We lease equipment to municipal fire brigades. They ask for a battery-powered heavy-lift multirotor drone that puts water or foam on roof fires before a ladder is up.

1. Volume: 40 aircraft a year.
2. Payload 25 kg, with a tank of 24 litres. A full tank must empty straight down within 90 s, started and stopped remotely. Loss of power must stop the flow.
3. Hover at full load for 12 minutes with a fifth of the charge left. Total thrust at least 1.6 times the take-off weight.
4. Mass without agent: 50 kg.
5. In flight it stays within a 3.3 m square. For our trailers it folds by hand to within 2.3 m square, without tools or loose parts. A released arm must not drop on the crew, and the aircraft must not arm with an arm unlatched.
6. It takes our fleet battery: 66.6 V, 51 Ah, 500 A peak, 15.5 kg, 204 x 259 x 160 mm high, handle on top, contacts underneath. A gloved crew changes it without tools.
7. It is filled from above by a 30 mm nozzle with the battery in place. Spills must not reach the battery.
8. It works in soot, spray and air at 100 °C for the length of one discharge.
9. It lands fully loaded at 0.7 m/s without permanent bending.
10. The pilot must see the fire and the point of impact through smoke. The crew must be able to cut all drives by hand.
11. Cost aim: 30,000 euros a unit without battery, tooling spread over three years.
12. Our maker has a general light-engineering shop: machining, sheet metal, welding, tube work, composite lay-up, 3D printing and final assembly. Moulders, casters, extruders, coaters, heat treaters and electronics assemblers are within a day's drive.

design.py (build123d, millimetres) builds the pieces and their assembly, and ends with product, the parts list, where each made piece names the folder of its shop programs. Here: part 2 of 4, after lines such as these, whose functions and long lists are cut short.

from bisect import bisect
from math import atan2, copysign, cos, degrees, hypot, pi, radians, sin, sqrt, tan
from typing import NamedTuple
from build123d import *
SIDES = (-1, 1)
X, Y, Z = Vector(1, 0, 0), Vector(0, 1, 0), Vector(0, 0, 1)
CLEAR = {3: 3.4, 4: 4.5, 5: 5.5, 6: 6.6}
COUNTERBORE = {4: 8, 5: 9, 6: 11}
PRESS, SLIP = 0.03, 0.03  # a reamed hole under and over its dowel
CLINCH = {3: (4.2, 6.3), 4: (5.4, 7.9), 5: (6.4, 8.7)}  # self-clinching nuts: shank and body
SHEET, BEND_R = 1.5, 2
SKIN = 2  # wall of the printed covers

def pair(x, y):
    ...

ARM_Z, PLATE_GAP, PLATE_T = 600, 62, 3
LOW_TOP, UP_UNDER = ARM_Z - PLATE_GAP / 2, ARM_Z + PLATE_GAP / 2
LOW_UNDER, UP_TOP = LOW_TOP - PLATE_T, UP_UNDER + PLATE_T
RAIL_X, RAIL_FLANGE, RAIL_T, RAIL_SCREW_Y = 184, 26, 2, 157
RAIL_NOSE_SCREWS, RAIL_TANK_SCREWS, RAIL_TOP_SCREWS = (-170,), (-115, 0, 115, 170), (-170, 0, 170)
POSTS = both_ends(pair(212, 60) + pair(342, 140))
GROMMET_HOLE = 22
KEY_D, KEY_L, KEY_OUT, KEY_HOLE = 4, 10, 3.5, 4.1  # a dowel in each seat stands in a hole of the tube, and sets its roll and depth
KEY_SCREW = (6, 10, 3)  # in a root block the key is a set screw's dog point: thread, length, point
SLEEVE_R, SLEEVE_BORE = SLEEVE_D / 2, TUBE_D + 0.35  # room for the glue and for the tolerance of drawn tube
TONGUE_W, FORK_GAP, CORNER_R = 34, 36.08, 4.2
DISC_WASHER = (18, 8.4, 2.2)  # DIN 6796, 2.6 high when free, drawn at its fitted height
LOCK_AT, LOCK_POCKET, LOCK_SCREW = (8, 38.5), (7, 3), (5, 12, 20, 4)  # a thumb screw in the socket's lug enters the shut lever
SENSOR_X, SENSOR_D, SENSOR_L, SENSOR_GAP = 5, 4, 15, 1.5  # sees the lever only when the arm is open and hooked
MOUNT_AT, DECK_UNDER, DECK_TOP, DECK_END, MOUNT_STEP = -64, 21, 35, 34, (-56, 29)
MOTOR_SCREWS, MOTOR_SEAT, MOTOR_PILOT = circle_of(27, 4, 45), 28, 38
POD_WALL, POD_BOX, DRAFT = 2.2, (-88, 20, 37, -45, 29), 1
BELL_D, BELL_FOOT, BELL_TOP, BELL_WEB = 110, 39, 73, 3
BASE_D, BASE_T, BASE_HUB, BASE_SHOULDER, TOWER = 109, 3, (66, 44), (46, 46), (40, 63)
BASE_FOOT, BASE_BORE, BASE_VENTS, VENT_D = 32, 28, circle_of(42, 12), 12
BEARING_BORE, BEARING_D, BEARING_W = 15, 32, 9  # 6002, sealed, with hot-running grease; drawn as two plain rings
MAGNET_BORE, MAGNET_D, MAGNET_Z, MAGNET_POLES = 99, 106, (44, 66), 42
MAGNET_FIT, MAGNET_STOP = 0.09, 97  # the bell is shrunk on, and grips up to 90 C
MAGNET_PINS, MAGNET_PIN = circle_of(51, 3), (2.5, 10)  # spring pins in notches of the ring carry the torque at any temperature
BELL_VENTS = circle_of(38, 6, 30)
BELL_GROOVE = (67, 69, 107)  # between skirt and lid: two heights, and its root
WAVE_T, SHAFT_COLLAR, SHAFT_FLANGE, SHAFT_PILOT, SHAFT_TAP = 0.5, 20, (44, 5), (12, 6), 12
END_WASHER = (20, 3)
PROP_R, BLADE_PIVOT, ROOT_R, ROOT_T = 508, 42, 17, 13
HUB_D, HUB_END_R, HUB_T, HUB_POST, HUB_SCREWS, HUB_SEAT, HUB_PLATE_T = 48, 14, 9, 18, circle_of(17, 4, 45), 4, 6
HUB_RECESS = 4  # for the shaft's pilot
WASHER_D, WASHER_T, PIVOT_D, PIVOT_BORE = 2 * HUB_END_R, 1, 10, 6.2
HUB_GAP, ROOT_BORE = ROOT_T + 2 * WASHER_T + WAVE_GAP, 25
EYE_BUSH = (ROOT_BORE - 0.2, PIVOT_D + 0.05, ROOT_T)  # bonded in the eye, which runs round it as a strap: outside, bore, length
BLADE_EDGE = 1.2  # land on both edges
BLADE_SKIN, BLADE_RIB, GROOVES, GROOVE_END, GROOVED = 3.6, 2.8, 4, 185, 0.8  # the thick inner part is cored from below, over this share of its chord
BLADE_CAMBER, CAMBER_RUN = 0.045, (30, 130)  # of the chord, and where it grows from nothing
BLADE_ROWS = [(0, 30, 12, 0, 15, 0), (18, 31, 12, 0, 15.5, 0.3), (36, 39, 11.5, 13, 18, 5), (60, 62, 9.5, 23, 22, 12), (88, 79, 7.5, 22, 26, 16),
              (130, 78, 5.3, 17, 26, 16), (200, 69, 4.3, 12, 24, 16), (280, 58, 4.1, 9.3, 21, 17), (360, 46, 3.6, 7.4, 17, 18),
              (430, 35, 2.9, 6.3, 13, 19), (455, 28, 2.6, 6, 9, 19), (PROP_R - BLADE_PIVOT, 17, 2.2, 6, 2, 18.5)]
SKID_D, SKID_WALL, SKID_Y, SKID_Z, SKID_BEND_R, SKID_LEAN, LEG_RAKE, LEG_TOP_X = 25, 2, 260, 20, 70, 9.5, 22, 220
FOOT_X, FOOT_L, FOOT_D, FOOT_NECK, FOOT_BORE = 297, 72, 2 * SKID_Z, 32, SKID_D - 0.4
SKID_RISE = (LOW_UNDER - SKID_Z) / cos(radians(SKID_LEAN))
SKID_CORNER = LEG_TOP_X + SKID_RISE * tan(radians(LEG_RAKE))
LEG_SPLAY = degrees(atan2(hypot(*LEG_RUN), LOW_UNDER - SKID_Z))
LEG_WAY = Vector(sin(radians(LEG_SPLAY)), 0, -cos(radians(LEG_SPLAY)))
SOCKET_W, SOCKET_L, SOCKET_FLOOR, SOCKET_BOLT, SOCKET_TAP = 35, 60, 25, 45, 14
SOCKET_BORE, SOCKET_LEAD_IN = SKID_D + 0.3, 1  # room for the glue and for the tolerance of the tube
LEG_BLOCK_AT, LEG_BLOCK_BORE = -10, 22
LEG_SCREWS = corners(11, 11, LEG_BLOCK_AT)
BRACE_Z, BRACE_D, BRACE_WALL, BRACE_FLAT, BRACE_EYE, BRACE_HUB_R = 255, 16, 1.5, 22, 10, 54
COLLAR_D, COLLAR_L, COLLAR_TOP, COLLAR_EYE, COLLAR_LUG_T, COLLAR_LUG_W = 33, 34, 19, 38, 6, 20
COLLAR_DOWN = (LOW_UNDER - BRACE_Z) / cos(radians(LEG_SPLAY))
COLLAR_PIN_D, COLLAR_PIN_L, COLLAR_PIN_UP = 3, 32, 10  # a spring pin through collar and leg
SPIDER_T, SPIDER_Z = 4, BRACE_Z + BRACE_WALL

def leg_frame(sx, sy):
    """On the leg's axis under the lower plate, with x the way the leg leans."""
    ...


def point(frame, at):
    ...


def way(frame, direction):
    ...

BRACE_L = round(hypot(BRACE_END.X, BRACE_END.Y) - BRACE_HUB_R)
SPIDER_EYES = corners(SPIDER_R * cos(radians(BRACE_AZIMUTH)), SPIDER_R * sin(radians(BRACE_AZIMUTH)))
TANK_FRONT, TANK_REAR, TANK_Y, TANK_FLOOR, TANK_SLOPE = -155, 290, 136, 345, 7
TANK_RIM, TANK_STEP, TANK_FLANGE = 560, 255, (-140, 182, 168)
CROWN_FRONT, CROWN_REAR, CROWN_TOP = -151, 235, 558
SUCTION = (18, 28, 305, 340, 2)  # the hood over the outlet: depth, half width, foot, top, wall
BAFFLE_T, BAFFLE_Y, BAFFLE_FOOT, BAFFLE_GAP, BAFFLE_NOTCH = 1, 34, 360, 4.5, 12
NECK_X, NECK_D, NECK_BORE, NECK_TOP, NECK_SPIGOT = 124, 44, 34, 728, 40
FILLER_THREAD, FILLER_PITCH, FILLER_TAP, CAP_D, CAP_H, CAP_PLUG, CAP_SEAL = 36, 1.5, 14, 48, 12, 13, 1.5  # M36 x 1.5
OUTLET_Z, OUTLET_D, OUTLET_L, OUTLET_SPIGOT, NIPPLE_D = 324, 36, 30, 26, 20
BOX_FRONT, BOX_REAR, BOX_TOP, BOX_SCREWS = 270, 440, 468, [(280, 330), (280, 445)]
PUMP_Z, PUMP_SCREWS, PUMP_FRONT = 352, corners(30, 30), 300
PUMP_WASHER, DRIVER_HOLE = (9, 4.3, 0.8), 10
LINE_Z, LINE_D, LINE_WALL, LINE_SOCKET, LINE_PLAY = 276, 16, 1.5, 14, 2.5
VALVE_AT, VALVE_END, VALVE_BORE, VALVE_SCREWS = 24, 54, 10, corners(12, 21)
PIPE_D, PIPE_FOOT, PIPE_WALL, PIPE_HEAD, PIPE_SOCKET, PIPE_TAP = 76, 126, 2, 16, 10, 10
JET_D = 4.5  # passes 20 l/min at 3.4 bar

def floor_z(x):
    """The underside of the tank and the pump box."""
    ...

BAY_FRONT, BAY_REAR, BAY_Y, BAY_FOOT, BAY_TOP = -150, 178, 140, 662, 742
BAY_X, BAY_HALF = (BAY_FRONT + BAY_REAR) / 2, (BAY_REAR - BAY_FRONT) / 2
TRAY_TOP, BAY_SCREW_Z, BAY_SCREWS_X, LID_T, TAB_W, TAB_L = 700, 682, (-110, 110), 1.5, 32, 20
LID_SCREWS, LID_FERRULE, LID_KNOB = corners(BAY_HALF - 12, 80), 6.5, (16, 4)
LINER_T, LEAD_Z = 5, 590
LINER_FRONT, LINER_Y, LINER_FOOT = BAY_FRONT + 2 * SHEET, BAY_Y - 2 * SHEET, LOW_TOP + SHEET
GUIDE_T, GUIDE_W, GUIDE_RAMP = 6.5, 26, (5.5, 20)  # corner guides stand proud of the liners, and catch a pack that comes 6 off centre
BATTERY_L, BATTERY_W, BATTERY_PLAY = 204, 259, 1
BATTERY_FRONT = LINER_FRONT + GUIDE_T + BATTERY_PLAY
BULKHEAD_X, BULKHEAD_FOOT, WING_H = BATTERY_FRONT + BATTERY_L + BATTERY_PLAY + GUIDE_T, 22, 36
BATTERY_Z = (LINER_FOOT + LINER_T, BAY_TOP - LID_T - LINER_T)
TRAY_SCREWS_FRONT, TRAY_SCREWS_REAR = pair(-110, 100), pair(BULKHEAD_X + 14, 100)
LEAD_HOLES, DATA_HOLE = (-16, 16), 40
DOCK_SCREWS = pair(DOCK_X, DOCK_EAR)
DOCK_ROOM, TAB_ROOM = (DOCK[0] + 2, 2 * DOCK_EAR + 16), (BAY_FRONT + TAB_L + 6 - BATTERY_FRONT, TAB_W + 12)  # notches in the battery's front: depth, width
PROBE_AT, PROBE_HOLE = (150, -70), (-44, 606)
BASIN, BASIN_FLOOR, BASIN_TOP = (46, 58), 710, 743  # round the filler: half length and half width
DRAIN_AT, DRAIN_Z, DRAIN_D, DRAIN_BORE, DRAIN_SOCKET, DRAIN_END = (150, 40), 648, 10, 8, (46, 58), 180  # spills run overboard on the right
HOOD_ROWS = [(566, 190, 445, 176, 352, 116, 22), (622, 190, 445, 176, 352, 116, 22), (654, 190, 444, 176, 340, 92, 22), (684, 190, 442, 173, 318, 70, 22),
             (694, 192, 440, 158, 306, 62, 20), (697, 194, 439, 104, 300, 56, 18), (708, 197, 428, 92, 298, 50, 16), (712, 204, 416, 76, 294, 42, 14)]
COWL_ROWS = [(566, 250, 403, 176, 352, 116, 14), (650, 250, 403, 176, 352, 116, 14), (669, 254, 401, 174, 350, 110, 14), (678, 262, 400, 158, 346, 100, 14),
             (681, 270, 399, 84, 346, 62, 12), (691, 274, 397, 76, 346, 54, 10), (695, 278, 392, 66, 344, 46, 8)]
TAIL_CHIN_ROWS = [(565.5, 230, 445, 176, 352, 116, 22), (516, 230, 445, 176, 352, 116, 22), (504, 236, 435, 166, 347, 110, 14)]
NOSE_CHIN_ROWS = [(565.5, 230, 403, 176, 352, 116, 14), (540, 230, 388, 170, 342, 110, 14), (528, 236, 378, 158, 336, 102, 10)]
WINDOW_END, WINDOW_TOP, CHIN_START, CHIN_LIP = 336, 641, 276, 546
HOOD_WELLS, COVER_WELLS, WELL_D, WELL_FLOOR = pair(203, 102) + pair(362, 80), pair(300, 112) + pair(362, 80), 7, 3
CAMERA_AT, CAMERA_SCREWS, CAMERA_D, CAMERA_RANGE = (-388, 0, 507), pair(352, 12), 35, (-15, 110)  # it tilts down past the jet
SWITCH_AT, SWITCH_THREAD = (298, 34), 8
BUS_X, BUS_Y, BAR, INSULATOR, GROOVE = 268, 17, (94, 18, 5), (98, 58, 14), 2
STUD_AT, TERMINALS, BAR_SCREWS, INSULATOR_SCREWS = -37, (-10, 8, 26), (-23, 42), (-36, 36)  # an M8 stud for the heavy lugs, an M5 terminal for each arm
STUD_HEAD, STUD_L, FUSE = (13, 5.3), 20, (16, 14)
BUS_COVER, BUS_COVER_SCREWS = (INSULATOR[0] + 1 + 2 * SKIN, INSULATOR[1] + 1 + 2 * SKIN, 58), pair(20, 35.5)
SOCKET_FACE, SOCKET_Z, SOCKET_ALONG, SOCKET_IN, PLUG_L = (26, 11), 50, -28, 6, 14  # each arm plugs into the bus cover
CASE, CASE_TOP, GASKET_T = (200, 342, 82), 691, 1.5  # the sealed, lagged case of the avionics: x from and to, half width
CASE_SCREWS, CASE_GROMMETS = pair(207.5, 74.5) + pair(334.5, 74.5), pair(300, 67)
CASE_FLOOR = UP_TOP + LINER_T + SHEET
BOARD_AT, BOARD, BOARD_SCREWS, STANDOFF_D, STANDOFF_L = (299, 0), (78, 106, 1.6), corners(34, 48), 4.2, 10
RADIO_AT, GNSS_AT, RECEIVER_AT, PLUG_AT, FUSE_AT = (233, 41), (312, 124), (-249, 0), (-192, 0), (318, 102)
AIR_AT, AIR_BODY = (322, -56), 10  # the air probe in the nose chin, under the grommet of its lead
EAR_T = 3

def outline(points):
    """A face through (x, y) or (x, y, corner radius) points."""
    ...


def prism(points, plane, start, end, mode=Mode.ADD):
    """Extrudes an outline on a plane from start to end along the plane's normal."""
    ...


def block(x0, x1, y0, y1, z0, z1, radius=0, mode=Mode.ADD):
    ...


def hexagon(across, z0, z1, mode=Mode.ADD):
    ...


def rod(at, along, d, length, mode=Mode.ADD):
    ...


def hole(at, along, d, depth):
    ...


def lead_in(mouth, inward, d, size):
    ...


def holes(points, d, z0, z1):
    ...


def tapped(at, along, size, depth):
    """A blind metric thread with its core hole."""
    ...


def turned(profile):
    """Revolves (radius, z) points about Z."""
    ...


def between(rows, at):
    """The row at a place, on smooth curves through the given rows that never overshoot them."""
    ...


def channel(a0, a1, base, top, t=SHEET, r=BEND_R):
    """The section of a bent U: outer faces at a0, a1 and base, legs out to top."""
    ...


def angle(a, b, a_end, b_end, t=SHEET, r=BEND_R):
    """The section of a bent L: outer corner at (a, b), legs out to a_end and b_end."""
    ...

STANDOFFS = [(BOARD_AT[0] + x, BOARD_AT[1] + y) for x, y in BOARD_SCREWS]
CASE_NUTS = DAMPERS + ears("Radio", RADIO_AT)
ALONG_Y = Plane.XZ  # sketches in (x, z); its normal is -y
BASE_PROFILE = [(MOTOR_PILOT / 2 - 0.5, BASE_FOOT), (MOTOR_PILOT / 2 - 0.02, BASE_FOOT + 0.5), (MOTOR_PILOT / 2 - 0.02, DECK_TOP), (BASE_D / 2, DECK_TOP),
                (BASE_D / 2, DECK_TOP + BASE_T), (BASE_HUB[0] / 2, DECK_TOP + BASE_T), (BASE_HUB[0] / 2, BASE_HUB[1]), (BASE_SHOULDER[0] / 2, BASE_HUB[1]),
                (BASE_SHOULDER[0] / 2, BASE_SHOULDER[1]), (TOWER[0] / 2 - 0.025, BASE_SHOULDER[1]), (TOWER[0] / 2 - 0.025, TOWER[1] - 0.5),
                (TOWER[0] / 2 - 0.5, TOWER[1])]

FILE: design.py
SEAT_R = BEARING_D / 2 - 0.01  # N7; retaining compound keeps the grip when the tower is hot
BASE_SEATS = [(SEAT_R + 0.4, TOWER[1]), (SEAT_R, TOWER[1] - 0.4), (SEAT_R, TOWER[1] - BEARING_W), (BASE_BORE / 2, TOWER[1] - BEARING_W),
              (BASE_BORE / 2, BASE_FOOT + BEARING_W), (SEAT_R, BASE_FOOT + BEARING_W), (SEAT_R, BASE_FOOT + 0.4), (SEAT_R + 0.4, BASE_FOOT)]


def make_motor_base():
    """Carries the stator outside and both bearings inside its tower."""
    with BuildPart() as base:
        turned(BASE_PROFILE + BASE_SEATS)
        holes(MOTOR_SCREWS, 6, DECK_TOP, BASE_HUB[1])
        holes(BASE_VENTS, VENT_D, DECK_TOP, DECK_TOP + BASE_T)
    return base.part


WEB_UNDER = BELL_TOP - BELL_WEB
MAGNET_SEAT = (MAGNET_D - MAGNET_FIT) / 2
BELL_INSIDE = [(MAGNET_D / 2 + 0.6, BELL_FOOT), (MAGNET_SEAT, BELL_FOOT + 0.6), (MAGNET_SEAT, MAGNET_Z[1]), (MAGNET_STOP / 2, MAGNET_Z[1]), (MAGNET_STOP / 2, WEB_UNDER),
               (SHAFT_PILOT[0] / 2, WEB_UNDER), (SHAFT_PILOT[0] / 2, BELL_TOP)]
BELL_OUTSIDE = [(BELL_D / 2 - 2, BELL_TOP), (BELL_D / 2, BELL_TOP - 2), (BELL_D / 2, BELL_GROOVE[1]), (BELL_GROOVE[2] / 2, BELL_GROOVE[1]),
                (BELL_GROOVE[2] / 2, BELL_GROOVE[0]), (BELL_D / 2, BELL_GROOVE[0]), (BELL_D / 2, BELL_FOOT)]


def make_bell():
    with BuildPart() as bell:
        turned(BELL_INSIDE + BELL_OUTSIDE)
        holes(HUB_SCREWS, CLEAR[4], WEB_UNDER, BELL_TOP)
        holes(BELL_VENTS, VENT_D, WEB_UNDER, BELL_TOP)
        holes(MAGNET_PINS, MAGNET_PIN[0], MAGNET_Z[1], BELL_TOP)
    return bell.part


FLANGE_UNDER, SHAFT_TOP = WEB_UNDER - SHAFT_FLANGE[1], WEB_UNDER + SHAFT_PILOT[1]
JOURNAL = BEARING_BORE - 0.02  # the inner rings slide under the wave washer's preload, then retaining compound sets them
SHAFT_PROFILE = [(BEARING_BORE / 2 - 0.5, BASE_FOOT), (JOURNAL / 2, BASE_FOOT + 0.5), (JOURNAL / 2, TOWER[1] + WAVE_T), (SHAFT_COLLAR / 2, TOWER[1] + WAVE_T),
                 (SHAFT_COLLAR / 2, FLANGE_UNDER), (SHAFT_FLANGE[0] / 2, FLANGE_UNDER), (SHAFT_FLANGE[0] / 2, WEB_UNDER), (SHAFT_PILOT[0] / 2 - 0.015, WEB_UNDER),
                 (SHAFT_PILOT[0] / 2 - 0.015, SHAFT_TOP - 0.5), (SHAFT_PILOT[0] / 2 - 0.5, SHAFT_TOP)]


def make_motor_shaft():
    """Its pilot centres bell and hub; the hub's four screws draw both onto its flange."""
    with BuildPart() as shaft:
        turned([(0, BASE_FOOT), *SHAFT_PROFILE, (0, SHAFT_TOP)])
        tapped((0, 0, BASE_FOOT), Z, 6, SHAFT_TAP)
        holes(HUB_SCREWS, 4, FLANGE_UNDER, WEB_UNDER)
    return shaft.part


def ring(d, bore, height):
    with BuildPart() as part:
        rod((0, 0, 0), Z, d, height)
        hole((0, 0, 0), Z, bore, height)
    return part.part


def make_end_washer():
    return ring(END_WASHER[0], CLEAR[6], END_WASHER[1])


# ================================================================ Propeller

PIVOTS = [(s * BLADE_PIVOT, 0) for s in SIDES]


def make_prop_hub():
    lean = (HUB_D / 2 - HUB_END_R) / BLADE_PIVOT
    tip, waist = BLADE_PIVOT + HUB_END_R / lean, HUB_D / 2 / sqrt(1 - lean ** 2)
    with BuildPart() as hub:
        prism([(tip, 0, HUB_END_R), (0, waist, HUB_D / 2), (-tip, 0, HUB_END_R), (0, -waist, HUB_D / 2)], Plane.XY, 0, HUB_T)
        rod((0, 0, HUB_T), Z, HUB_POST, HUB_GAP)
        hole((0, 0, 0), Z, SHAFT_PILOT[0], HUB_RECESS)
        holes(HUB_SCREWS, CLEAR[4], 0, HUB_T)
        holes(HUB_SCREWS, COUNTERBORE[4], HUB_SEAT, HUB_T)
        holes(PIVOTS, 6, 0, HUB_T)
    return hub.part


SINK_D = 13.4  # ISO 10642 M6


def make_hub_plate():
    with BuildPart() as plate:
        with BuildSketch():
            SlotCenterToCenter(2 * BLADE_PIVOT, 2 * HUB_END_R)
        extrude(amount=HUB_PLATE_T)
        with Locations(*[(x, y, HUB_PLATE_T) for x, y in PIVOTS]):
            CounterSinkHole(CLEAR[6] / 2, SINK_D / 2, counter_sink_angle=90)
    return plate.part


def make_pivot_sleeve():
    """The pivot screw is tightened on it, and the wave washer sets the blade's friction."""
    return ring(PIVOT_D, PIVOT_BORE, HUB_GAP)


def make_blade_washer():
    return ring(WASHER_D, PIVOT_D + 0.3, WASHER_T)


def make_blade_bush():
    """Spreads the pivot's load over the blade's eye, and runs on the sleeve and the washers."""
    return ring(*EYE_BUSH)


def blade_stations():
    span = BLADE_ROWS[-1][0]
    return [between(BLADE_ROWS, span * (0.35 * k / 29 + 0.325 * (1 - cos(pi * k / 29)))) for k in range(30)]


def camber_point(hand, u, x, chord, thickness, pitch, lead_y, lead_z):
    """On a section's arched middle line, at the share u of the chord."""
    grown = min(max((x - CAMBER_RUN[0]) / (CAMBER_RUN[1] - CAMBER_RUN[0]), 0), 1)
    arch = BLADE_CAMBER * grown ** 2 * (3 - 2 * grown) * 4 * u * (1 - u)
    return Vector(x, hand * (lead_y - chord * u), lead_z + chord * (arch - u * tan(radians(pitch))))


CHORD_SHARES = (0, 0.03, 0.1, 0.22, 0.4, 0.6, 0.8, 1)


def skin_point(hand, u, side, *row):
    """On a section's upper or lower face."""
    x, _, thickness = row[:3]
    upper = 0.5 + 0.25 * min(x / 90, 1)
    fullness = 2.6 * sqrt(u + 0.002) * (1 - u) - 0.116 * (1 - u) ** 8
    swell = (thickness - BLADE_EDGE) * fullness * (upper if side > 0 else 1 - upper)
    return camber_point(hand, u, *row) + Z * side * (BLADE_EDGE / 2 + swell)


def blade_section(hand, *row):
    """A cambered aerofoil with a land on each edge, sheared to its pitch so that it leaves the mould."""
    over, under = ([skin_point(hand, u, side, *row) for u in CHORD_SHARES] for side in (1, -1))
    steps = list(range(len(over)))
    return Wire([Edge.make_spline(over, parameters=steps), Edge.make_line(over[-1], under[-1]), Edge.make_spline(under[::-1], parameters=steps),
                 Edge.make_line(under[0], over[0])])


def groove_section(hand, k, *row):
    """Between two ribs, from the skin down."""
    chord, depth = row[1], 14
    rib = BLADE_RIB / chord
    pitch = (GROOVED - rib / 4) / GROOVES
    roof = [skin_point(hand, 1.25 * rib + pitch * k + (pitch - rib) * share, 1, *row) - Z * BLADE_SKIN for share in (0, 1)]
    flare = Y * hand * depth * tan(radians(DRAFT))
    return Wire.make_polygon([*roof, roof[1] - Z * depth - flare, roof[0] - Z * depth + flare])


def blade_grooves(hand):
    rows = [row for row in blade_stations() if row[0] < GROOVE_END]
    return [Solid.make_loft([groove_section(hand, k, *row) for row in rows]) for k in range(GROOVES)]


def blade(hand):
    edge = ROOT_R - 0.1
    with BuildPart() as part:
        add(Solid.make_loft([blade_section(hand, *row) for row in blade_stations()]))
        add(blade_grooves(hand), mode=Mode.SUBTRACT)
        turned([(0, -ROOT_T / 2), (edge, -ROOT_T / 2), (ROOT_R, -1), (ROOT_R, 2.5), (edge, ROOT_T / 2), (0, ROOT_T / 2)])
        hole((0, 0, -ROOT_T), Z, ROOT_BORE, 2 * ROOT_T)
    return part.part


def make_blade_ccw():
    return blade(1)


def make_blade_cw():
    return blade(-1)


# ================================================================ Landing gear

LEG_L = SKID_RISE / cos(radians(LEG_RAKE)) - SOCKET_FLOOR  # from the corner of the skid to the leg's end
SKID_PLACE = Pos(0, SKID_Y, SKID_Z) * Rot(SKID_LEAN, 0, 0)
LEG_END = (SKID_CORNER - LEG_L * sin(radians(LEG_RAKE)), LEG_L * cos(radians(LEG_RAKE)))


def skid_holes():
    """Middle, direction and size of the cross holes for the sockets' bolts and the collars' pins, as the skid lies in XZ."""
    frames = [SKID_PLACE.inverse() * leg_frame(s, 1) for s in SIDES]
    return [(point(f, LEG_WAY * down), way(f, Y), d) for f in frames for down, d in ((SOCKET_BOLT, CLEAR[5]), (COLLAR_DOWN - COLLAR_PIN_UP, COLLAR_PIN_D))]


def make_skid():
    x, z = LEG_END
    with BuildPart() as skid:
        with BuildLine(Plane.XZ) as path:
            FilletPolyline((-x, z), (-SKID_CORNER, 0), (SKID_CORNER, 0), (x, z), radius=SKID_BEND_R)
        with BuildSketch(Plane(path.line @ 0, z_dir=path.line % 0)):
            Circle(SKID_D / 2)
            Circle(SKID_D / 2 - SKID_WALL, mode=Mode.SUBTRACT)
        sweep()
        for at, along, d in skid_holes():
            hole(at - along * SKID_D, along, d, 2 * SKID_D)
    return skid.part


def make_foot():
    """A sleeve with three ribs, stretched over the skid."""
    bore, neck, rib = FOOT_BORE / 2, FOOT_NECK / 2, FOOT_D / 2
    crests = [p for z in (-22, 0, 22) for p in ((neck, z - 9.5), (rib, z - 8, 2.5), (rib, z + 8, 2.5), (neck, z + 9.5))]
    with BuildPart() as foot:
        turned([(bore, -FOOT_L / 2), (neck, -FOOT_L / 2, 1.5), *crests, (neck, FOOT_L / 2, 1.5), (bore, FOOT_L / 2)])
    return foot.part


def make_leg_socket():
    half, back = SOCKET_W / 2, LEG_BLOCK_AT - SOCKET_W / 2
    mouth, across = LEG_WAY * SOCKET_L, Vector(-LEG_WAY.Z, 0, LEG_WAY.X) * half
    with BuildPart() as socket:
        prism([(back, 0), (half / -LEG_WAY.Z, 0), ((mouth + across).X, (mouth + across).Z), ((mouth - across).X, (mouth - across).Z), (back, -21, 10)], ALONG_Y, -half,
              half)
        hole(mouth, -LEG_WAY, SOCKET_BORE, SOCKET_L - SOCKET_FLOOR)
        lead_in(mouth, -LEG_WAY, SOCKET_BORE, SOCKET_LEAD_IN)
        hole(LEG_WAY * SOCKET_BOLT - Y * half, Y, CLEAR[5], SOCKET_W)
        for x, y in LEG_SCREWS:
            tapped((x, y, 0), -Z, 5, SOCKET_TAP)
    return socket.part


def make_leg_block():
    """Stands between the plates over a leg, so that both take the landing."""
    half = SOCKET_W / 2
    with BuildPart() as part:
        block(LEG_BLOCK_AT - half, LEG_BLOCK_AT + half, -half, half, 0, PLATE_GAP, 6)
        holes(LEG_SCREWS, CLEAR[5], 0, PLATE_GAP)
        holes([(LEG_BLOCK_AT, 0)], LEG_BLOCK_BORE, 0, PLATE_GAP)
    return part.part


COLLAR_FRAME = Rot(0, -LEG_SPLAY, 0)  # z up the leg
COLLAR_SCREW, COLLAR_EAR, COLLAR_REACH, COLLAR_SLIT = 24.5, 12, 29.5, 1.6
COLLAR_LUG = point(COLLAR_FRAME.inverse(), (-COLLAR_EYE, 0, -BRACE_WALL))  # where the brace's eye lies on it


def make_brace_collar():
    """A slit ring with a level lug. Origin on the leg's axis at the height of the braces, z up the leg."""
    r, foot, splay = COLLAR_D / 2, COLLAR_TOP - COLLAR_L, radians(LEG_SPLAY)
    out, up = Vector(-cos(splay), 0, sin(splay)), Vector(sin(splay), 0, cos(splay))
    upper, lower = COLLAR_LUG + out * 8, COLLAR_LUG + out * 8 - up * COLLAR_LUG_T
    upper_root, lower_root = (p.Z + (p.X + r) * tan(splay) for p in (upper, lower))
    with BuildPart() as collar:
        with BuildSketch(Plane.XY.offset(foot)) as plan:
            Circle(r)
            Rectangle(-lower.X, COLLAR_LUG_W, align=(Align.MAX, Align.CENTER))
            Rectangle(COLLAR_REACH, COLLAR_EAR, align=(Align.MIN, Align.CENTER))
            fillet([v for v in plan.vertices() if abs(hypot(v.X, v.Y) - r) < 1e-4], 6.2)
        extrude(amount=COLLAR_L)
        prism([(-r, foot), (r, foot), (r, -7, CORNER_R), (COLLAR_REACH, -7), (COLLAR_REACH, 7), (r, 7, CORNER_R), (r, COLLAR_TOP), (-r, COLLAR_TOP),
               (-r, upper_root, CORNER_R), (upper.X, upper.Z), (lower.X, lower.Z), (-r, lower_root, CORNER_R)], ALONG_Y, -r - 1, r + 1, Mode.INTERSECT)
        block(0, COLLAR_REACH, -COLLAR_SLIT / 2, COLLAR_SLIT / 2, foot, COLLAR_TOP, mode=Mode.SUBTRACT)
        holes([(0, 0)], SKID_D, foot, COLLAR_TOP)
        hole((0, -r, COLLAR_PIN_UP), Y, COLLAR_PIN_D + 0.3, COLLAR_D)
        hole(COLLAR_LUG, -up, CLEAR[5], COLLAR_LUG_T)
        hole((COLLAR_SCREW, -r, 0), Y, CLEAR[4], COLLAR_D)
    return collar.part


def make_brace():
    """A tube with both ends pressed flat; origin in the inner eye."""
    wide, run = pi * (BRACE_D - BRACE_WALL) / 2 + BRACE_WALL, 1.2 * BRACE_D

    def stadium(x, w, h):
        return Plane.YZ.offset(x) * outline([(-w / 2, -h / 2, h / 2 - 0.01), (w / 2, -h / 2, h / 2 - 0.01), (w / 2, h / 2, h / 2 - 0.01),
                                             (-w / 2, h / 2, h / 2 - 0.01)])

    inner = BRACE_FLAT - BRACE_EYE
    stations = [(inner, wide, 2 * BRACE_WALL), (inner + run, BRACE_D, BRACE_D), (BRACE_L - inner - run, BRACE_D, BRACE_D), (BRACE_L - inner, wide, 2 * BRACE_WALL)]
    with BuildPart() as brace:
        loft([stadium(*s) for s in [(-BRACE_EYE, wide, 2 * BRACE_WALL), *stations, (BRACE_L + BRACE_EYE, wide, 2 * BRACE_WALL)]], ruled=True)
        loft([stadium(x, w - 2 * BRACE_WALL, max(h - 2 * BRACE_WALL, 0.1)) for x, w, h in stations], ruled=True, mode=Mode.SUBTRACT)
        holes([(0, 0), (BRACE_L, 0)], CLEAR[5], -BRACE_D, BRACE_D)
    return brace.part


def make_spider():
    """The plate where the four braces meet; it carries the valve and the belly pipe."""
    x, y = SPIDER_EYES[-1]
    with BuildPart() as spider:
        block(-x - 9, x + 9, -y - 9, y + 9, 0, SPIDER_T, 9)
        holes(SPIDER_EYES, CLEAR[5], 0, SPIDER_T)
        holes(VALVE_SCREWS, CLEAR[4], 0, SPIDER_T)
        holes([(0, 0)], LINE_D + 1, 0, SPIDER_T)
    return spider.part


# ================================================================ Tank and discharge line

FLOOR = Plane((TANK_FRONT, 0, TANK_FLOOR), x_dir=Y, z_dir=(cos(radians(TANK_SLOPE)), 0, -sin(radians(TANK_SLOPE))))  # across the sloping floor
FLOOR_RISE = SHEET / cos(radians(TANK_SLOPE))
TANK_INSIDE = TANK_Y - SHEET


def tank_half(side):
    """Half of the floor and one side, with the flange that it hangs by."""
    x0, x1, y = TANK_FLANGE
    with BuildPart() as shell:
        prism(channel(-TANK_Y, TANK_Y, 0, 300), FLOOR, -60, 480)
        prism([(TANK_FRONT, 250), (TANK_REAR, 250), (TANK_REAR, BOX_TOP, 3), (TANK_STEP, BOX_TOP, 3), (TANK_STEP, TANK_RIM, 3), (TANK_FRONT, TANK_RIM, 3)],
              ALONG_Y, -TANK_Y - 1, TANK_Y + 1, Mode.INTERSECT)
        for s in SIDES:
            prism(angle(s * TANK_INSIDE, LOW_UNDER, s * y, TANK_RIM), Plane.YZ, x0, x1)
        holes([p for at in RAIL_TANK_SCREWS for p in pair(at, RAIL_SCREW_Y)], CLEAR[5], LOW_UNDER - SHEET, LOW_UNDER)
        for at, z in BOX_SCREWS:
            hole((at, -TANK_Y, z), Y, CLEAR[4], 2 * TANK_Y)
        split(bisect_by=Plane((0, 0, 0), z_dir=Y * side))
    return shell.part


def make_tank_left():
    return tank_half(-1)


def make_tank_right():
    return tank_half(1)


def make_tank_crown():
    """Front wall, top and rear wall in one fold, welded into the shell."""
    with BuildPart() as crown:
        prism(channel(CROWN_FRONT, CROWN_REAR, CROWN_TOP, CROWN_TOP - 20), ALONG_Y, -TANK_INSIDE, TANK_INSIDE)
        for x in (CROWN_FRONT, CROWN_REAR - SHEET):
            foot = floor_z(x) + FLOOR_RISE
            prism([(-TANK_INSIDE, CROWN_TOP - 20), (-TANK_INSIDE, foot, BEND_R + 0.1), (TANK_INSIDE, foot, BEND_R + 0.1), (TANK_INSIDE, CROWN_TOP - 20)], Plane.YZ, x,
                  x + SHEET)
        holes([(NECK_X, 0)], NECK_SPIGOT + 0.3, CROWN_TOP - SHEET, CROWN_TOP)
        hole((CROWN_REAR, 0, OUTLET_Z), -X, OUTLET_SPIGOT + 0.3, SHEET)
    return crown.part


NECK_L, NECK_LIP, NECK_CORE = NECK_TOP - CROWN_TOP, 3, FILLER_TAP + 5


def make_filler_neck():
    with BuildPart() as neck:
        turned([(NECK_BORE / 2, -NECK_LIP), (NECK_SPIGOT / 2, -NECK_LIP), (NECK_SPIGOT / 2, 0), (NECK_D / 2, 0), (NECK_D / 2, NECK_L), (NECK_BORE / 2, NECK_L)])
        hole((0, 0, NECK_L), -Z, FILLER_THREAD - FILLER_PITCH, NECK_CORE)
        hole((0, 0, NECK_L), -Z, FILLER_THREAD, FILLER_TAP)
    return neck.part


CAP_RELIEF, CAP_VENT, CAP_HOLLOW = (33.6, 3), 6, (25, 6)
CAP_PROFILE = [(FILLER_THREAD / 2 - 1.2, -CAP_PLUG), (FILLER_THREAD / 2, 1.2 - CAP_PLUG), (FILLER_THREAD / 2, -CAP_RELIEF[1]), (CAP_RELIEF[0] / 2, -CAP_RELIEF[1]),
               (CAP_RELIEF[0] / 2, 0), (CAP_D / 2, 0), (CAP_D / 2, CAP_H - 1), (CAP_D / 2 - 1, CAP_H)]


def make_filler_cap():
    """Knurled, with a vent so that the pump can draw."""
    with BuildPart() as cap:
        turned([(0, -CAP_PLUG), *CAP_PROFILE, (0, CAP_H)])
        holes([(0, 0)], CAP_HOLLOW[0], -CAP_PLUG, CAP_HOLLOW[1])
        holes([(0, 0)], CAP_VENT, 0, CAP_H)
    return cap.part


def make_cap_seal():
    return ring(NECK_D, FILLER_THREAD, CAP_SEAL)


OUTLET_PROFILE = [(OUTLET_SPIGOT / 2, -SHEET), (OUTLET_SPIGOT / 2, 0), (OUTLET_D / 2, 0), (OUTLET_D / 2, OUTLET_L)]
OUTLET_BORE = [(NIPPLE_D / 2 + 1, OUTLET_L), (NIPPLE_D / 2, OUTLET_L - 2), (NIPPLE_D / 2, -SHEET)]


def make_outlet_boss():
    with BuildPart() as boss:
        turned(OUTLET_PROFILE + OUTLET_BORE)
    return boss.part


def make_suction_hood():
    """Welded over the outlet inside the tank, so that the pump draws from the floor."""
    (depth, half, foot, top, wall), back = SUCTION, CROWN_REAR - SHEET
    inner = half - wall
    with BuildPart() as hood:
        prism([(-half, foot), (half, foot), (half, top, 8), (-half, top, 8)], Plane.YZ, back - depth, back)
        prism([(-inner, foot - 1), (inner, foot - 1), (inner, top - wall, 6), (-inner, top - wall, 6)], Plane.YZ, back - depth + wall, back, Mode.SUBTRACT)
    return hood.part


def make_baffle():
    """Hangs from the crown, along and across half the tank; origin under the tank's middle. Air passes through its notch."""
    half, top = (CROWN_REAR - CROWN_FRONT) / 2 - SHEET, CROWN_TOP - SHEET
    with BuildPart() as baffle:
        prism(angle(0, BAFFLE_Y, -half, TANK_INSIDE - BAFFLE_GAP, BAFFLE_T), Plane.XY, BAFFLE_FOOT, top)
        block(-half, BAFFLE_NOTCH - half, BAFFLE_Y - 1, BAFFLE_Y + BAFFLE_T + 1, top - BAFFLE_NOTCH, top, mode=Mode.SUBTRACT)
    return baffle.part


def make_pump_box():
    """Rear wall with two sides, top and floor folded forward; the sides tuck into the tank's shell."""
    back, inset, slope = BOX_REAR - SHEET, SHEET + BEND_R + 1.5, radians(TANK_SLOPE)
    lip = TANK_REAR + 1
    with BuildPart() as box:
        prism([(x, y, *r) for y, x, *r in channel(-TANK_INSIDE, TANK_INSIDE, BOX_REAR, BOX_FRONT)], Plane.XY, 250, BOX_TOP - inset)
        prism([(BOX_FRONT, floor_z(BOX_FRONT) + 4), (BOX_REAR - 8, floor_z(BOX_REAR - 8) + 0.5), (BOX_REAR - 8, floor_z(BOX_REAR) + inset + 1),
               (BOX_REAR, floor_z(BOX_REAR) + inset + 1),
               (BOX_REAR, 240), (BOX_FRONT, 240)], ALONG_Y, -TANK_Y, TANK_Y, Mode.SUBTRACT)
        prism([(BOX_FRONT, BOX_TOP), (BOX_REAR, BOX_TOP, BEND_R + SHEET), (BOX_REAR, floor_z(BOX_REAR), BEND_R + SHEET), (lip, floor_z(lip)),
               (lip + SHEET * sin(slope), floor_z(lip) + SHEET * cos(slope)), (back, floor_z(back) + FLOOR_RISE, BEND_R), (back, BOX_TOP - SHEET, BEND_R),
               (BOX_FRONT, BOX_TOP - SHEET)],
              ALONG_Y, inset - TANK_INSIDE, TANK_INSIDE - inset)
        along = PUMP_FRONT + 42 - TANK_FRONT
        prism([(-16, -2), (16, -2), (16, 4), (-16, 4)], FLOOR, 400, along / cos(slope), Mode.SUBTRACT)  # slot for the pump's outlet
        for x, z in BOX_SCREWS:
            hole((x, -TANK_Y, z), Y, CLINCH[4][0], 2 * TANK_Y)
        for y, z in PUMP_SCREWS:
            hole((back, y, PUMP_Z + z), X, CLEAR[5], SHEET)  # wide, so that the pump centres on the tank's outlet
        for x, y in COVER_WELLS:  # the driver's way to the tail chin's screws
            holes([(x, y)], DRIVER_HOLE, BOX_TOP - SHEET, BOX_TOP)
            hole(Vector(x, y, floor_z(x)) - FLOOR.y_dir, FLOOR.y_dir, DRIVER_HOLE, SHEET + 2)
        for y in range(-72, 73, 18):  # cooling slots
            prism([(y - 3, 405, 2.9), (y + 3, 405, 2.9), (y + 3, 445, 2.9), (y - 3, 445, 2.9)], Plane.YZ, back, BOX_REAR, Mode.SUBTRACT)
    return box.part


LINE_START, LINE_L = VALVE_END - LINE_SOCKET, PUMP_FRONT - VALVE_END + 2 * LINE_SOCKET - LINE_PLAY


def make_delivery_tube():
    """Gripped in the valve; it bends, and slides in the pump's O-ring, as the landing gear gives."""
    return ring(LINE_D, LINE_D - 2 * LINE_WALL, LINE_L)


PIPE_L, PIPE_BORE = SPIDER_Z - PIPE_FOOT, PIPE_D - 2 * PIPE_WALL
PIPE_TOP_BORE = [(LINE_D / 2 + 0.8, 0), (LINE_D / 2, -1.5), (LINE_D / 2, -PIPE_SOCKET), (VALVE_BORE / 2, -PIPE_SOCKET)]
PIPE_MOUTH = [(PIPE_D / 2 - 1, -PIPE_L), (PIPE_D / 2, 1 - PIPE_L)]


def make_belly_pipe():
    """The discharge barrel, with the jet in its head; origin on its top."""
    with BuildPart() as pipe:
        turned([*PIPE_TOP_BORE[:-1], (JET_D / 2, -PIPE_SOCKET), (JET_D / 2, -PIPE_HEAD), (PIPE_BORE / 2, -PIPE_HEAD), (PIPE_BORE / 2, -PIPE_L), *PIPE_MOUTH,
                (PIPE_D / 2, 0)])
        for x, y in VALVE_SCREWS:
            tapped((x, y, 0), -Z, 4, PIPE_TAP)
    return pipe.part


# ================================================================ Battery bay

def make_battery_tray():
    x0, x1, y, inset = BAY_FRONT + SHEET, BAY_REAR - SHEET, BAY_Y - SHEET, SHEET + BEND_R + 1.5
    with BuildPart() as tray:
        prism(channel(-y, y, LOW_TOP, TRAY_TOP), Plane.YZ, x0 + inset, x1 - inset)
        prism(channel(x0, x1, LOW_TOP, TRAY_TOP), ALONG_Y, inset - y, y - inset)
        holes(TRAY_SCREWS_FRONT + TRAY_SCREWS_REAR, CLEAR[4], LOW_TOP, LINER_FOOT)
        holes([PROBE_AT], CLEAR[3], LOW_TOP, LINER_FOOT)
        holes([(NECK_X, 0)], NECK_D + 4, LOW_TOP, LINER_FOOT)
        holes(DOCK_SCREWS, CLINCH[4][0], LOW_TOP, LINER_FOOT)
        for x, d in zip(BAY_SCREWS_X, (CLINCH[4][0], CLEAR[4])):
            hole((BAY_X + x, -BAY_Y, BAY_SCREW_Z), Y, d, 2 * BAY_Y)
        hole((BAY_FRONT, 0, BAY_SCREW_Z), X, CLINCH[4][0], 2 * BAY_HALF)
        for at in (*LEAD_HOLES, DATA_HOLE):
            hole((BAY_FRONT, at, LEAD_Z), X, 16, 2 * SHEET)
        hole((BAY_REAR, *PROBE_HOLE), -X, 16, 2 * SHEET)
        hole((DRAIN_AT[0], BAY_Y, DRAIN_Z), -Y, 16, 2 * SHEET)
    return tray.part


def make_bay_wall():
    """One side and one end of the heat shield round the bay, with two tabs for the lid; origin under the bay's middle."""
    seat = BAY_TOP - LID_T
    with BuildPart() as wall:
        prism(angle(-BAY_HALF, -BAY_Y, BAY_HALF - SHEET - 0.3, BAY_Y), Plane.XY, BAY_FOOT, seat)
        for _, y in LID_SCREWS[:2]:
            block(-BAY_HALF, SHEET - BAY_HALF, y - TAB_W / 2 - 2, y + TAB_W / 2 + 2, seat - 6, BAY_TOP, mode=Mode.SUBTRACT)
            prism(angle(-BAY_HALF, seat, TAB_L - BAY_HALF, seat - 6), ALONG_Y, -y - TAB_W / 2, -y + TAB_W / 2)
        holes(LID_SCREWS[:2], CLINCH[4][0], seat - SHEET, seat)
        for x in BAY_SCREWS_X:
            hole((x, -BAY_Y, BAY_SCREW_Z), Y, CLEAR[4], SHEET)
        hole((-BAY_HALF, 0, BAY_SCREW_Z), X, CLEAR[4], SHEET)
    return wall.part


def make_bay_lid():
    """Lies on the walls, with an opening for the filler's basin."""
    x, (length, width) = NECK_X - BAY_X, BASIN
    with BuildPart() as lid:
        block(-BAY_HALF, BAY_HALF, -BAY_Y, BAY_Y, 0, LID_T, 3.5)
        holes(LID_SCREWS, LID_FERRULE - PRESS, 0, LID_T)
        block(x - length - 0.5, x + length + 0.5, -width - 0.5, width + 0.5, 0, LID_T, 14.5, Mode.SUBTRACT)
    return lid.part


def make_battery_guide():
    """Origin in the corner of the tray's floor. It is bedded in sealant, and at the rear shuts the gap beside the bulkhead."""
    height, (ramp, run) = BATTERY_Z[1] - LINER_FOOT - 0.5, GUIDE_RAMP
    side = [(0, 0, BEND_R + 0.1), (GUIDE_T, 0), (GUIDE_T, height - run), (GUIDE_T - ramp, height), (0, height)]
    with BuildPart() as guide:
        prism(side, Plane.YZ, 0, GUIDE_W)
        for z in range(6, 131, 33):  # pockets in its back
            block(GUIDE_T + 1, GUIDE_W - 3, 0, GUIDE_T - 2.5, z, z + 30, mode=Mode.SUBTRACT)
        diagonal = Plane((0, 0, 0), z_dir=X - Y)
        split(bisect_by=diagonal)
        mirror(about=diagonal)
    return guide.part

def make_filler_basin():
    """Sealed on the neck, with its rim above the lid. What is spilt or overflows leaves by its downpipe."""
    (length, width), (x, y), (socket, mouth) = BASIN, DRAIN_AT, DRAIN_SOCKET
    with BuildPart() as basin:
        block(NECK_X - length, NECK_X + length, -width, width, BASIN_FLOOR, BASIN_TOP, 14)
        block(NECK_X - length + SKIN, NECK_X + length - SKIN, SKIN - width, width - SKIN, BASIN_FLOOR + SKIN, BASIN_TOP, 14 - SKIN, Mode.SUBTRACT)
        rod((NECK_X, 0, BASIN_FLOOR - 14), Z, NECK_D + 6, 14 + SKIN)
        rod((x, y, BASIN_FLOOR), -Z, DRAIN_BORE + 7, BASIN_FLOOR - DRAIN_Z + 8)
        rod((x, y, DRAIN_Z), Y, DRAIN_D + 4, mouth - y)
        holes([(NECK_X, 0)], NECK_D + 0.3, BASIN_FLOOR - 14, BASIN_TOP)
        holes([DRAIN_AT], DRAIN_BORE + 1, DRAIN_Z - 5, BASIN_TOP)
        hole((x, y, DRAIN_Z), Y, DRAIN_BORE, mouth - y)
        hole((x, socket, DRAIN_Z), Y, DRAIN_D + 0.3, mouth - socket)
    return basin.part


DRAIN_L = DRAIN_END - DRAIN_SOCKET[0]


def make_drain_tube():
    return ring(DRAIN_D, DRAIN_BORE, DRAIN_L)


def make_bulkhead():
    """Parts the battery from the filler; it is held by two wings and a foot, which is bedded in sealant."""
    y, screw = LINER_Y - 5, BAY_X + BAY_SCREWS_X[1]
    with BuildPart() as bulkhead:
        prism(angle(BULKHEAD_X, LINER_FOOT, BULKHEAD_X + BULKHEAD_FOOT, BATTERY_Z[1]), ALONG_Y, -y, y)
        prism([(x, y, *r) for y, x, *r in channel(-LINER_Y, LINER_Y, BULKHEAD_X, screw + 12)], Plane.XY, BAY_SCREW_Z - WING_H / 2, BAY_SCREW_Z + WING_H / 2)
        holes(TRAY_SCREWS_REAR, CLEAR[4], LINER_FOOT, LINER_FOOT + SHEET)
        hole((screw, -BAY_Y, BAY_SCREW_Z), Y, CLINCH[4][0], 2 * BAY_Y)
    return bulkhead.part


def liner(length, width, openings, notches=()):
    with BuildPart() as part:
        block(0, length, -width / 2, width / 2, 0, LINER_T, 3)
        for x, y, d in openings:
            holes([(x, y)], d, 0, LINER_T)
        for y, depth, across in notches:
            block(-depth, depth, y - across / 2, y + across / 2, 0, LINER_T, 3, Mode.SUBTRACT)
    return part.part


LINER_H, SIDE_LINER_X = BATTERY_Z[1] - LINER_FOOT - 2, LINER_FRONT + GUIDE_W
TAB_NOTCHES = [(y, *TAB_ROOM) for _, y in LID_SCREWS[:2]]


def make_side_liner():
    return liner(BULKHEAD_X - GUIDE_W - SIDE_LINER_X, LINER_H,
                 [(BAY_X + BAY_SCREWS_X[0] - SIDE_LINER_X, s * (BAY_SCREW_Z - LINER_FOOT - 2 - LINER_H / 2), 12) for s in SIDES])


def make_end_liner():
    leads = [(LEAD_Z - LINER_FOOT - 2, -y, 20) for y in (*LEAD_HOLES, DATA_HOLE)]
    return liner(LINER_H, 2 * (LINER_Y - GUIDE_W), [*leads, (BAY_SCREW_Z - LINER_FOOT - 2, 0, 12)])


def make_flat_liner():
    return liner(BATTERY_L, BATTERY_W, [(x - BATTERY_FRONT, y, 12) for x, y in TRAY_SCREWS_FRONT], [(0, *DOCK_ROOM), *TAB_NOTCHES])


# ================================================================ Covers

def cover_body(rows, wall=0):
    """A faceted body through its plan sections. With a wall, the room inside, open at the first row."""
    wires, up = [], copysign(1, rows[-1][0] - rows[0][0])
    for z, x0, x1, half, bend, end, r in rows:
        x0, x1, half, bend, end, r = x0 + wall, x1 - wall, half - wall, bend - wall / 2, end - wall / 2, r - wall
        plan = outline([(x0, -half, r / 2), (bend, -half, r), (x1, -end, r), (x1, end, r), (bend, half, r), (x0, half, r / 2)])
        wires.append(Pos(0, 0, z - up * wall) * plan.outer_wire())
    return Solid.make_loft(wires, ruled=True)


def cover(rows, wells, seat):
    """The hollow shell with its screw wells, which stand on a frame plate at the height seat."""
    up, outer = Z * copysign(1, rows[-1][0] - rows[0][0]), cover_body(rows)
    add(outer)
    add(cover_body(rows, SKIN), mode=Mode.SUBTRACT)
    for x, y in wells:
        rod((x, y, seat), up, WELL_D + 4, 1)
        add(Solid.make_cylinder(WELL_D / 2 + 2, 120, Plane((x, y, seat), z_dir=up)) & cover_body(rows, SKIN / 2))
        hole((x, y, seat), up, CLEAR[3], WELL_FLOOR)
        hole(Vector(x, y, seat) + up * WELL_FLOOR, up, WELL_D, 120)


def arm_windows():
    prism([(150, 500), (WINDOW_END, 500), (WINDOW_END, WINDOW_TOP, 12), (150, WINDOW_TOP)], ALONG_Y, 130, 200, Mode.SUBTRACT)
    prism([(150, 500), (WINDOW_END, 500), (WINDOW_END, WINDOW_TOP, 12), (150, WINDOW_TOP)], ALONG_Y, -200, -130, Mode.SUBTRACT)


def fork_slot(x, top):
    half = SLEEVE_R + 2.5
    prism([(-half, 500), (half, 500), (half, top, 20), (-half, top, 20)], Plane.YZ, x, 470, Mode.SUBTRACT)


def make_tail_hood():
    with BuildPart() as hood:
        cover(HOOD_ROWS, HOOD_WELLS, UP_TOP)
        arm_windows()
        block(150, HOOD_ROWS[0][1] + SKIN + 1, -140, 140, 500, UP_TOP + 1, mode=Mode.SUBTRACT)
        fork_slot(408, 699)
    return hood.part


def make_nose_cowl():
    with BuildPart() as cowl:
        cover(COWL_ROWS, COVER_WELLS, UP_TOP)
        arm_windows()
        block(150, COWL_ROWS[0][1] + SKIN + 1, -140, 140, 500, WINDOW_TOP, mode=Mode.SUBTRACT)
        block(200, -RECEIVER_AT[0] + 33, -53, 53, 500, 720, 4, Mode.SUBTRACT)
        fork_slot(380, 676)
        holes([SWITCH_AT], SWITCH_THREAD + 0.3, COWL_ROWS[-2][0] - 5, COWL_ROWS[-1][0])
    return cowl.part


def chin(rows):
    """Open toward the tank, with a window for the radar."""
    cover(rows, COVER_WELLS, LOW_UNDER)
    block(200, CHIN_START, -200, 200, 480, 600, mode=Mode.SUBTRACT)
    for s in SIDES:
        prism([(200, 600), (200, CHIN_LIP), (WINDOW_END, CHIN_LIP, 8), (WINDOW_END, 600)], ALONG_Y, s * 140, s * 200, Mode.SUBTRACT)
    prism([(-26, 543, 4), (26, 543, 4), (26, 562, 4), (-26, 562, 4)], Plane.YZ, 375, 470, Mode.SUBTRACT)


def make_tail_chin():
    with BuildPart() as part:
        chin(TAIL_CHIN_ROWS)
    return part.part


def make_nose_chin():
    foot = NOSE_CHIN_ROWS[-1][0]
    with BuildPart() as part:
        chin(NOSE_CHIN_ROWS)
        for x, y in CAMERA_SCREWS:
            rod((x, y, foot + 1), Z, 8, 7)
            hole((x, y, foot), Z, 2.3, 8)
        holes([(328, 0)], 8, foot, foot + SKIN + 1)
        holes([AIR_AT], SWITCH_THREAD + 0.3, foot, foot + SKIN + 1)
    return part.part


# ================================================================ Electrics

def make_bus_bar():
    length, width, t = BAR
    with BuildPart() as bar:
        block(-length / 2, length / 2, -width / 2, width / 2, 0, t, 3)
        holes([(STUD_AT, 0)], DISC_WASHER[1], 0, t)
        holes([(x, 0) for x in TERMINALS], 5, 0, t)
        holes([(x, 0) for x in BAR_SCREWS], CLEAR[3], 0, t)
    return bar.part


BAR_SEAT, BAR_TAP, INSULATOR_TAP, TIP_ROOM = INSULATOR[2] - GROOVE, 8, 10.2, (6, 4)
BAR_TOP, STUD_POCKET = BAR_SEAT + BAR[2], (18, STUD_HEAD[0] + 0.3, BAR_SEAT - STUD_HEAD[1] - 0.2)


def make_bus_insulator():
    """A pocket under each bar keeps the stud's head from turning."""
    (length, width, t), (along, across, floor) = INSULATOR, STUD_POCKET
    with BuildPart() as part:
        block(-length / 2, length / 2, -width / 2, width / 2, 0, t, 4)
        for y in (-BUS_Y, BUS_Y):
            block(-length / 2, length / 2, y - BAR[1] / 2 - 0.3, y + BAR[1] / 2 + 0.3, BAR_SEAT, t, mode=Mode.SUBTRACT)
            block(STUD_AT - along / 2, STUD_AT + along / 2, y - across / 2, y + across / 2, floor, t, 3.2, Mode.SUBTRACT)
            holes([(x, y) for x in TERMINALS], TIP_ROOM[0], BAR_SEAT - TIP_ROOM[1], BAR_SEAT)
            for x in BAR_SCREWS:
                tapped((x, y, BAR_SEAT), -Z, 3, BAR_TAP)
        for x in INSULATOR_SCREWS:
            tapped((x, 0, 0), Z, 4, INSULATOR_TAP)
    return part.part


# Left, right and end: on the cover's outer face, z outward
LEAD_SOCKETS = [Plane((SOCKET_ALONG, s * BUS_COVER[1] / 2, SOCKET_Z), x_dir=X, z_dir=Y * s) for s in SIDES]
LEAD_SOCKETS.append(Plane((BUS_COVER[0] / 2, 0, SOCKET_Z), x_dir=Y, z_dir=X))


def make_bus_cover():
    """Shuts in both bars, with a barrier between the poles. Its rim and the notches for the leads are bedded in silicone."""
    (length, width, height), (across, tall) = BUS_COVER, SOCKET_FACE
    x, y = length / 2, width / 2
    with BuildPart() as part:
        block(-x, x, -y, y, 0, height, 5)
        ear, reach = BUS_COVER_SCREWS[1]
        block(ear - 5, ear + 5, -reach - 3.5, reach + 3.5, 0, EAR_T, 3)
        block(SKIN - x, x - SKIN, SKIN - y, y - SKIN, 0, height - SKIN, 5 - SKIN, Mode.SUBTRACT)
        block(1 - x, x - 1, -SKIN / 2, SKIN / 2, INSULATOR[2] + 0.3, BAR_TOP + 7)
        holes(BUS_COVER_SCREWS, CLEAR[3], 0, EAR_T)
        for face in LEAD_SOCKETS:
            prism([(i * (across / 2 + 0.15), j * (tall / 2 + 0.15)) for i, j in ((-1, -1), (1, -1), (1, 1), (-1, 1))], face, -SKIN, 0, Mode.SUBTRACT)
        for s in SIDES:
            prism([(s * BUS_Y - 7, 0), (s * BUS_Y + 7, 0), (s * BUS_Y + 7, 37, 6), (s * BUS_Y - 7, 37, 6)], Plane.YZ, -x, SKIN - x, Mode.SUBTRACT)
        hole((STUD_AT, y, 30), -Y, 6, SKIN)
        hole((STUD_AT, -y, 30), Y, 10, SKIN)
        hole((-x, 0, SOCKET_Z), X, 4, SKIN)
    return part.part


def case_plan(z0, z1, inset=0, mode=Mode.ADD):
    x0, x1, y = CASE
    block(x0 + inset, x1 - inset, inset - y, y - inset, z0, z1, 7 - inset, mode)


def make_case_pad():
    """Keeps the frame's heat from the case's floor."""
    with BuildPart() as pad:
        case_plan(0, LINER_T)
        holes(CASE_SCREWS + CASE_NUTS, 7, 0, LINER_T)
        holes([(x, y) for x, y in POSTS if x > 0 and abs(y) < CASE[2]], 9, 0, LINER_T)
        holes(CASE_GROMMETS, GROMMET_HOLE + 3, 0, LINER_T)
    return pad.part


def make_case_tray():
    with BuildPart() as tray:
        case_plan(0, SHEET)
        holes(CASE_SCREWS, CLEAR[3], 0, SHEET)
        holes(CASE_NUTS, CLINCH[3][0], 0, SHEET)
        holes(STANDOFFS, STANDOFF_D, 0, SHEET)
        holes(CASE_GROMMETS, GROMMET_HOLE, 0, SHEET)
    return tray.part


def case_corners(z0, z1):
    """The posts of the four screws, which run into the walls."""
    for x, y in CASE_SCREWS:
        rod((x + copysign(0.5, x - BOARD_AT[0]), y + copysign(0.5, y), z0), Z, 12.4, z1 - z0)


def make_case_gasket():
    with BuildPart() as gasket:
        case_plan(0, GASKET_T)
        case_plan(0, GASKET_T, SKIN + 0.5, Mode.SUBTRACT)
        case_corners(0, GASKET_T)
        holes(CASE_SCREWS, CLEAR[3], 0, GASKET_T)
    return gasket.part


CASE_H = CASE_TOP - CASE_FLOOR - GASKET_T


def make_case_cover():
    with BuildPart() as part:
        case_plan(0, CASE_H)
        fillet(part.edges().group_by(Axis.Z)[-1], SKIN)
        case_plan(0, CASE_H - SKIN, SKIN, Mode.SUBTRACT)
        case_corners(0, CASE_H - 1)
        holes(CASE_SCREWS, CLEAR[3], 0, WELL_FLOOR)
        holes(CASE_SCREWS, WELL_D, WELL_FLOOR, CASE_H)
    return part.part


JACKET_GRIP = 0.3


def jacket_body(wall):
    """The case's outside, a little tight, and grown by a wall; z from the upper plate."""
    with BuildPart(mode=Mode.PRIVATE) as body:
        case_plan(0, CASE_TOP - UP_TOP + wall, JACKET_GRIP - wall)
        fillet(body.edges().group_by(Axis.Z)[-1], SKIN + wall)
    return body.part


def make_case_jacket():
    """A cap of aerogel blanket, stretched over the case. In gas of 200 C the avionics warm by about 10 C while the tank empties."""
    # Faced with glass cloth, not with the liners' foil: the radio's antenna sends through it
    with BuildPart() as jacket:
        add(jacket_body(LINER_T))
        add(jacket_body(0), mode=Mode.SUBTRACT)
    return jacket.part


def make_power_board():
    length, width, t = BOARD
    with BuildPart() as board:
        block(-length / 2, length / 2, -width / 2, width / 2, 0, t, 3)
        holes(BOARD_SCREWS, 3.2, 0, t)
    return board.part


# ================================================================ Bought pieces

def make_screw(standard, d, length):
    r, key = d / 2, {3: 2.5, 4: 3, 5: 4, 6: 5}[d]
    shank = [(0, -length), (r - 0.4, -length), (r, 0.4 - length)]
    with BuildPart() as screw:
        if standard == "ISO4762":
            head = {3: 2.75, 4: 3.5, 5: 4.25, 6: 5}[d]
            turned([*shank, (r, 0), (head, 0), (head, 0.9 * d), (head - 0.1 * d, d), (0, d)])
            hexagon(key, 0.45 * d, d, Mode.SUBTRACT)
        elif standard == "ISO7380":
            turned([*shank, (r, 0), (0.95 * d, 0), (0.95 * d, 0.08 * d), (0.8 * d, 0.32 * d), (0.42 * d, 0.55 * d), (0, 0.55 * d)])
            hexagon(0.62 * d, 0.15 * d, d, Mode.SUBTRACT)
        else:
            turned([*shank, (r, r - SINK_D / 2), (SINK_D / 2, 0), (0, 0)])
            hexagon(key - 1, -2.6, 0, Mode.SUBTRACT)
    return screw.part


def make_tapping_screw():
    with BuildPart() as screw:
        turned([(0, -9.5), (0.3, -9.5), (1.45, -7.2), (1.45, 0), (2.75, 0), (2.75, 1.4), (1.8, 2.4), (0, 2.4)])
    return screw.part


def make_lock_nut(d):
    across, body, height = {4: (7, 3.2, 5), 5: (8, 4.7, 6.2), 8: (13, 6.8, 9.2)}[d]
    with BuildPart() as nut:
        hexagon(across, 0, body)
        rod((0, 0, body), Z, across - 0.8, height - body)
        hole((0, 0, 0), Z, d, height)
    return nut.part


def make_clinch_nut(d):
    (shank, body), height = CLINCH[d], min(d / 2, 2)
    with BuildPart() as nut:
        turned([(d / 2, -0.9), (shank / 2, -0.9), (shank / 2, 0), (body / 2, 0), (body / 2, height), (d / 2, height)])
    return nut.part


def make_dowel(d, length):
    with BuildPart() as dowel:
        turned([(0, 0), (0.4 * d, 0), (d / 2, d / 10), (d / 2, length - d / 10), (0.4 * d, length), (0, length)])
    return dowel.part


def make_spring_pin(d, length):
    """ISO 8752, as driven in: its slit is shut."""
    return ring(d, 0.6 * d, length)


def make_key_screw():
    """ISO 4028; origin on the shoulder of its dog point."""
    d, length, dog = KEY_SCREW
    with BuildPart() as screw:
        turned([(0, -dog), (KEY_D / 2, -dog), (KEY_D / 2, 0), (d / 2 - 0.5, 0), (d / 2, 0.5), (d / 2, length - dog), (0, length - dog)])
        hexagon(3, length - dog - 3, length, Mode.SUBTRACT)
    return screw.part


def make_lock_screw():
    d, length, head, height = LOCK_SCREW
    with BuildPart() as screw:
        turned([(0, -length), (d / 2 - 0.4, -length), (d / 2, 0.4 - length), (d / 2, 0), (head / 2, 0, 0.5), (head / 2, height, 0.5), (0, height)])
    return screw.part


def make_latch_sensor():
    with BuildPart() as sensor:
        rod((0, 0, 0), -Z, SENSOR_D, SENSOR_L)
    return sensor.part


def make_lid_ferrule():
    with BuildPart() as ferrule:
        turned([(2.05, 0.1 - LID_T), (LID_FERRULE / 2, 0.1 - LID_T), (LID_FERRULE / 2, 0), (5, 0), (5, 1), (2.05, 1)])
    return ferrule.part


def make_lid_screw():
    d, height = LID_KNOB
    with BuildPart() as screw:
        turned([(0, -5.5), (1.6, -5.5), (2, -5.1), (2, 1), (d / 2, 1, 0.5), (d / 2, 1 + height, 1), (0, 1 + height)])
    return screw.part


def make_bus_stud():
    with BuildPart() as bolt:
        hexagon(STUD_HEAD[0], 0, STUD_HEAD[1])
        rod((0, 0, 0), -Z, 8, STUD_L)
    return bolt.part


def make_arm_fuse():
    """Screws into a terminal of the plus bar, and takes the lead's lug on top."""
    with BuildPart() as fuse:
        rod((0, 0, 0), Z, FUSE[0], FUSE[1] - 5)
        hexagon(13, FUSE[1] - 5, FUSE[1])
        rod((0, 0, 0), -Z, 5, BAR[2] + 1)
        hole((0, 0, FUSE[1]), -Z, 5, 9)
    return fuse.part


def keyed_face(inset, z0, z1, mode=Mode.ADD):
    x, y = (size / 2 - inset for size in SOCKET_FACE)
    prism([(-x, -y), (x, -y), (x, y - 2), (x - 2, y), (2 - x, y), (-x, y - 2)], Plane.XY, z0, z1, mode)


def make_lead_socket():
    x, y = (size / 2 for size in SOCKET_FACE)
    with BuildPart() as socket:
        block(-x, x, -y, y, -SKIN - SOCKET_IN, 0)
        block(-x - 1.5, x + 1.5, -y - 1.5, y + 1.5, 0, SKIN, 2)
        keyed_face(1.5, -SOCKET_IN, SKIN, Mode.SUBTRACT)
    return socket.part


def make_lead_plug():
    with BuildPart() as plug:
        keyed_face(1.5 - PRESS, -SOCKET_IN, SKIN)  # its seal is squeezed in the socket
        keyed_face(0, SKIN, SKIN + PLUG_L)
    return plug.part
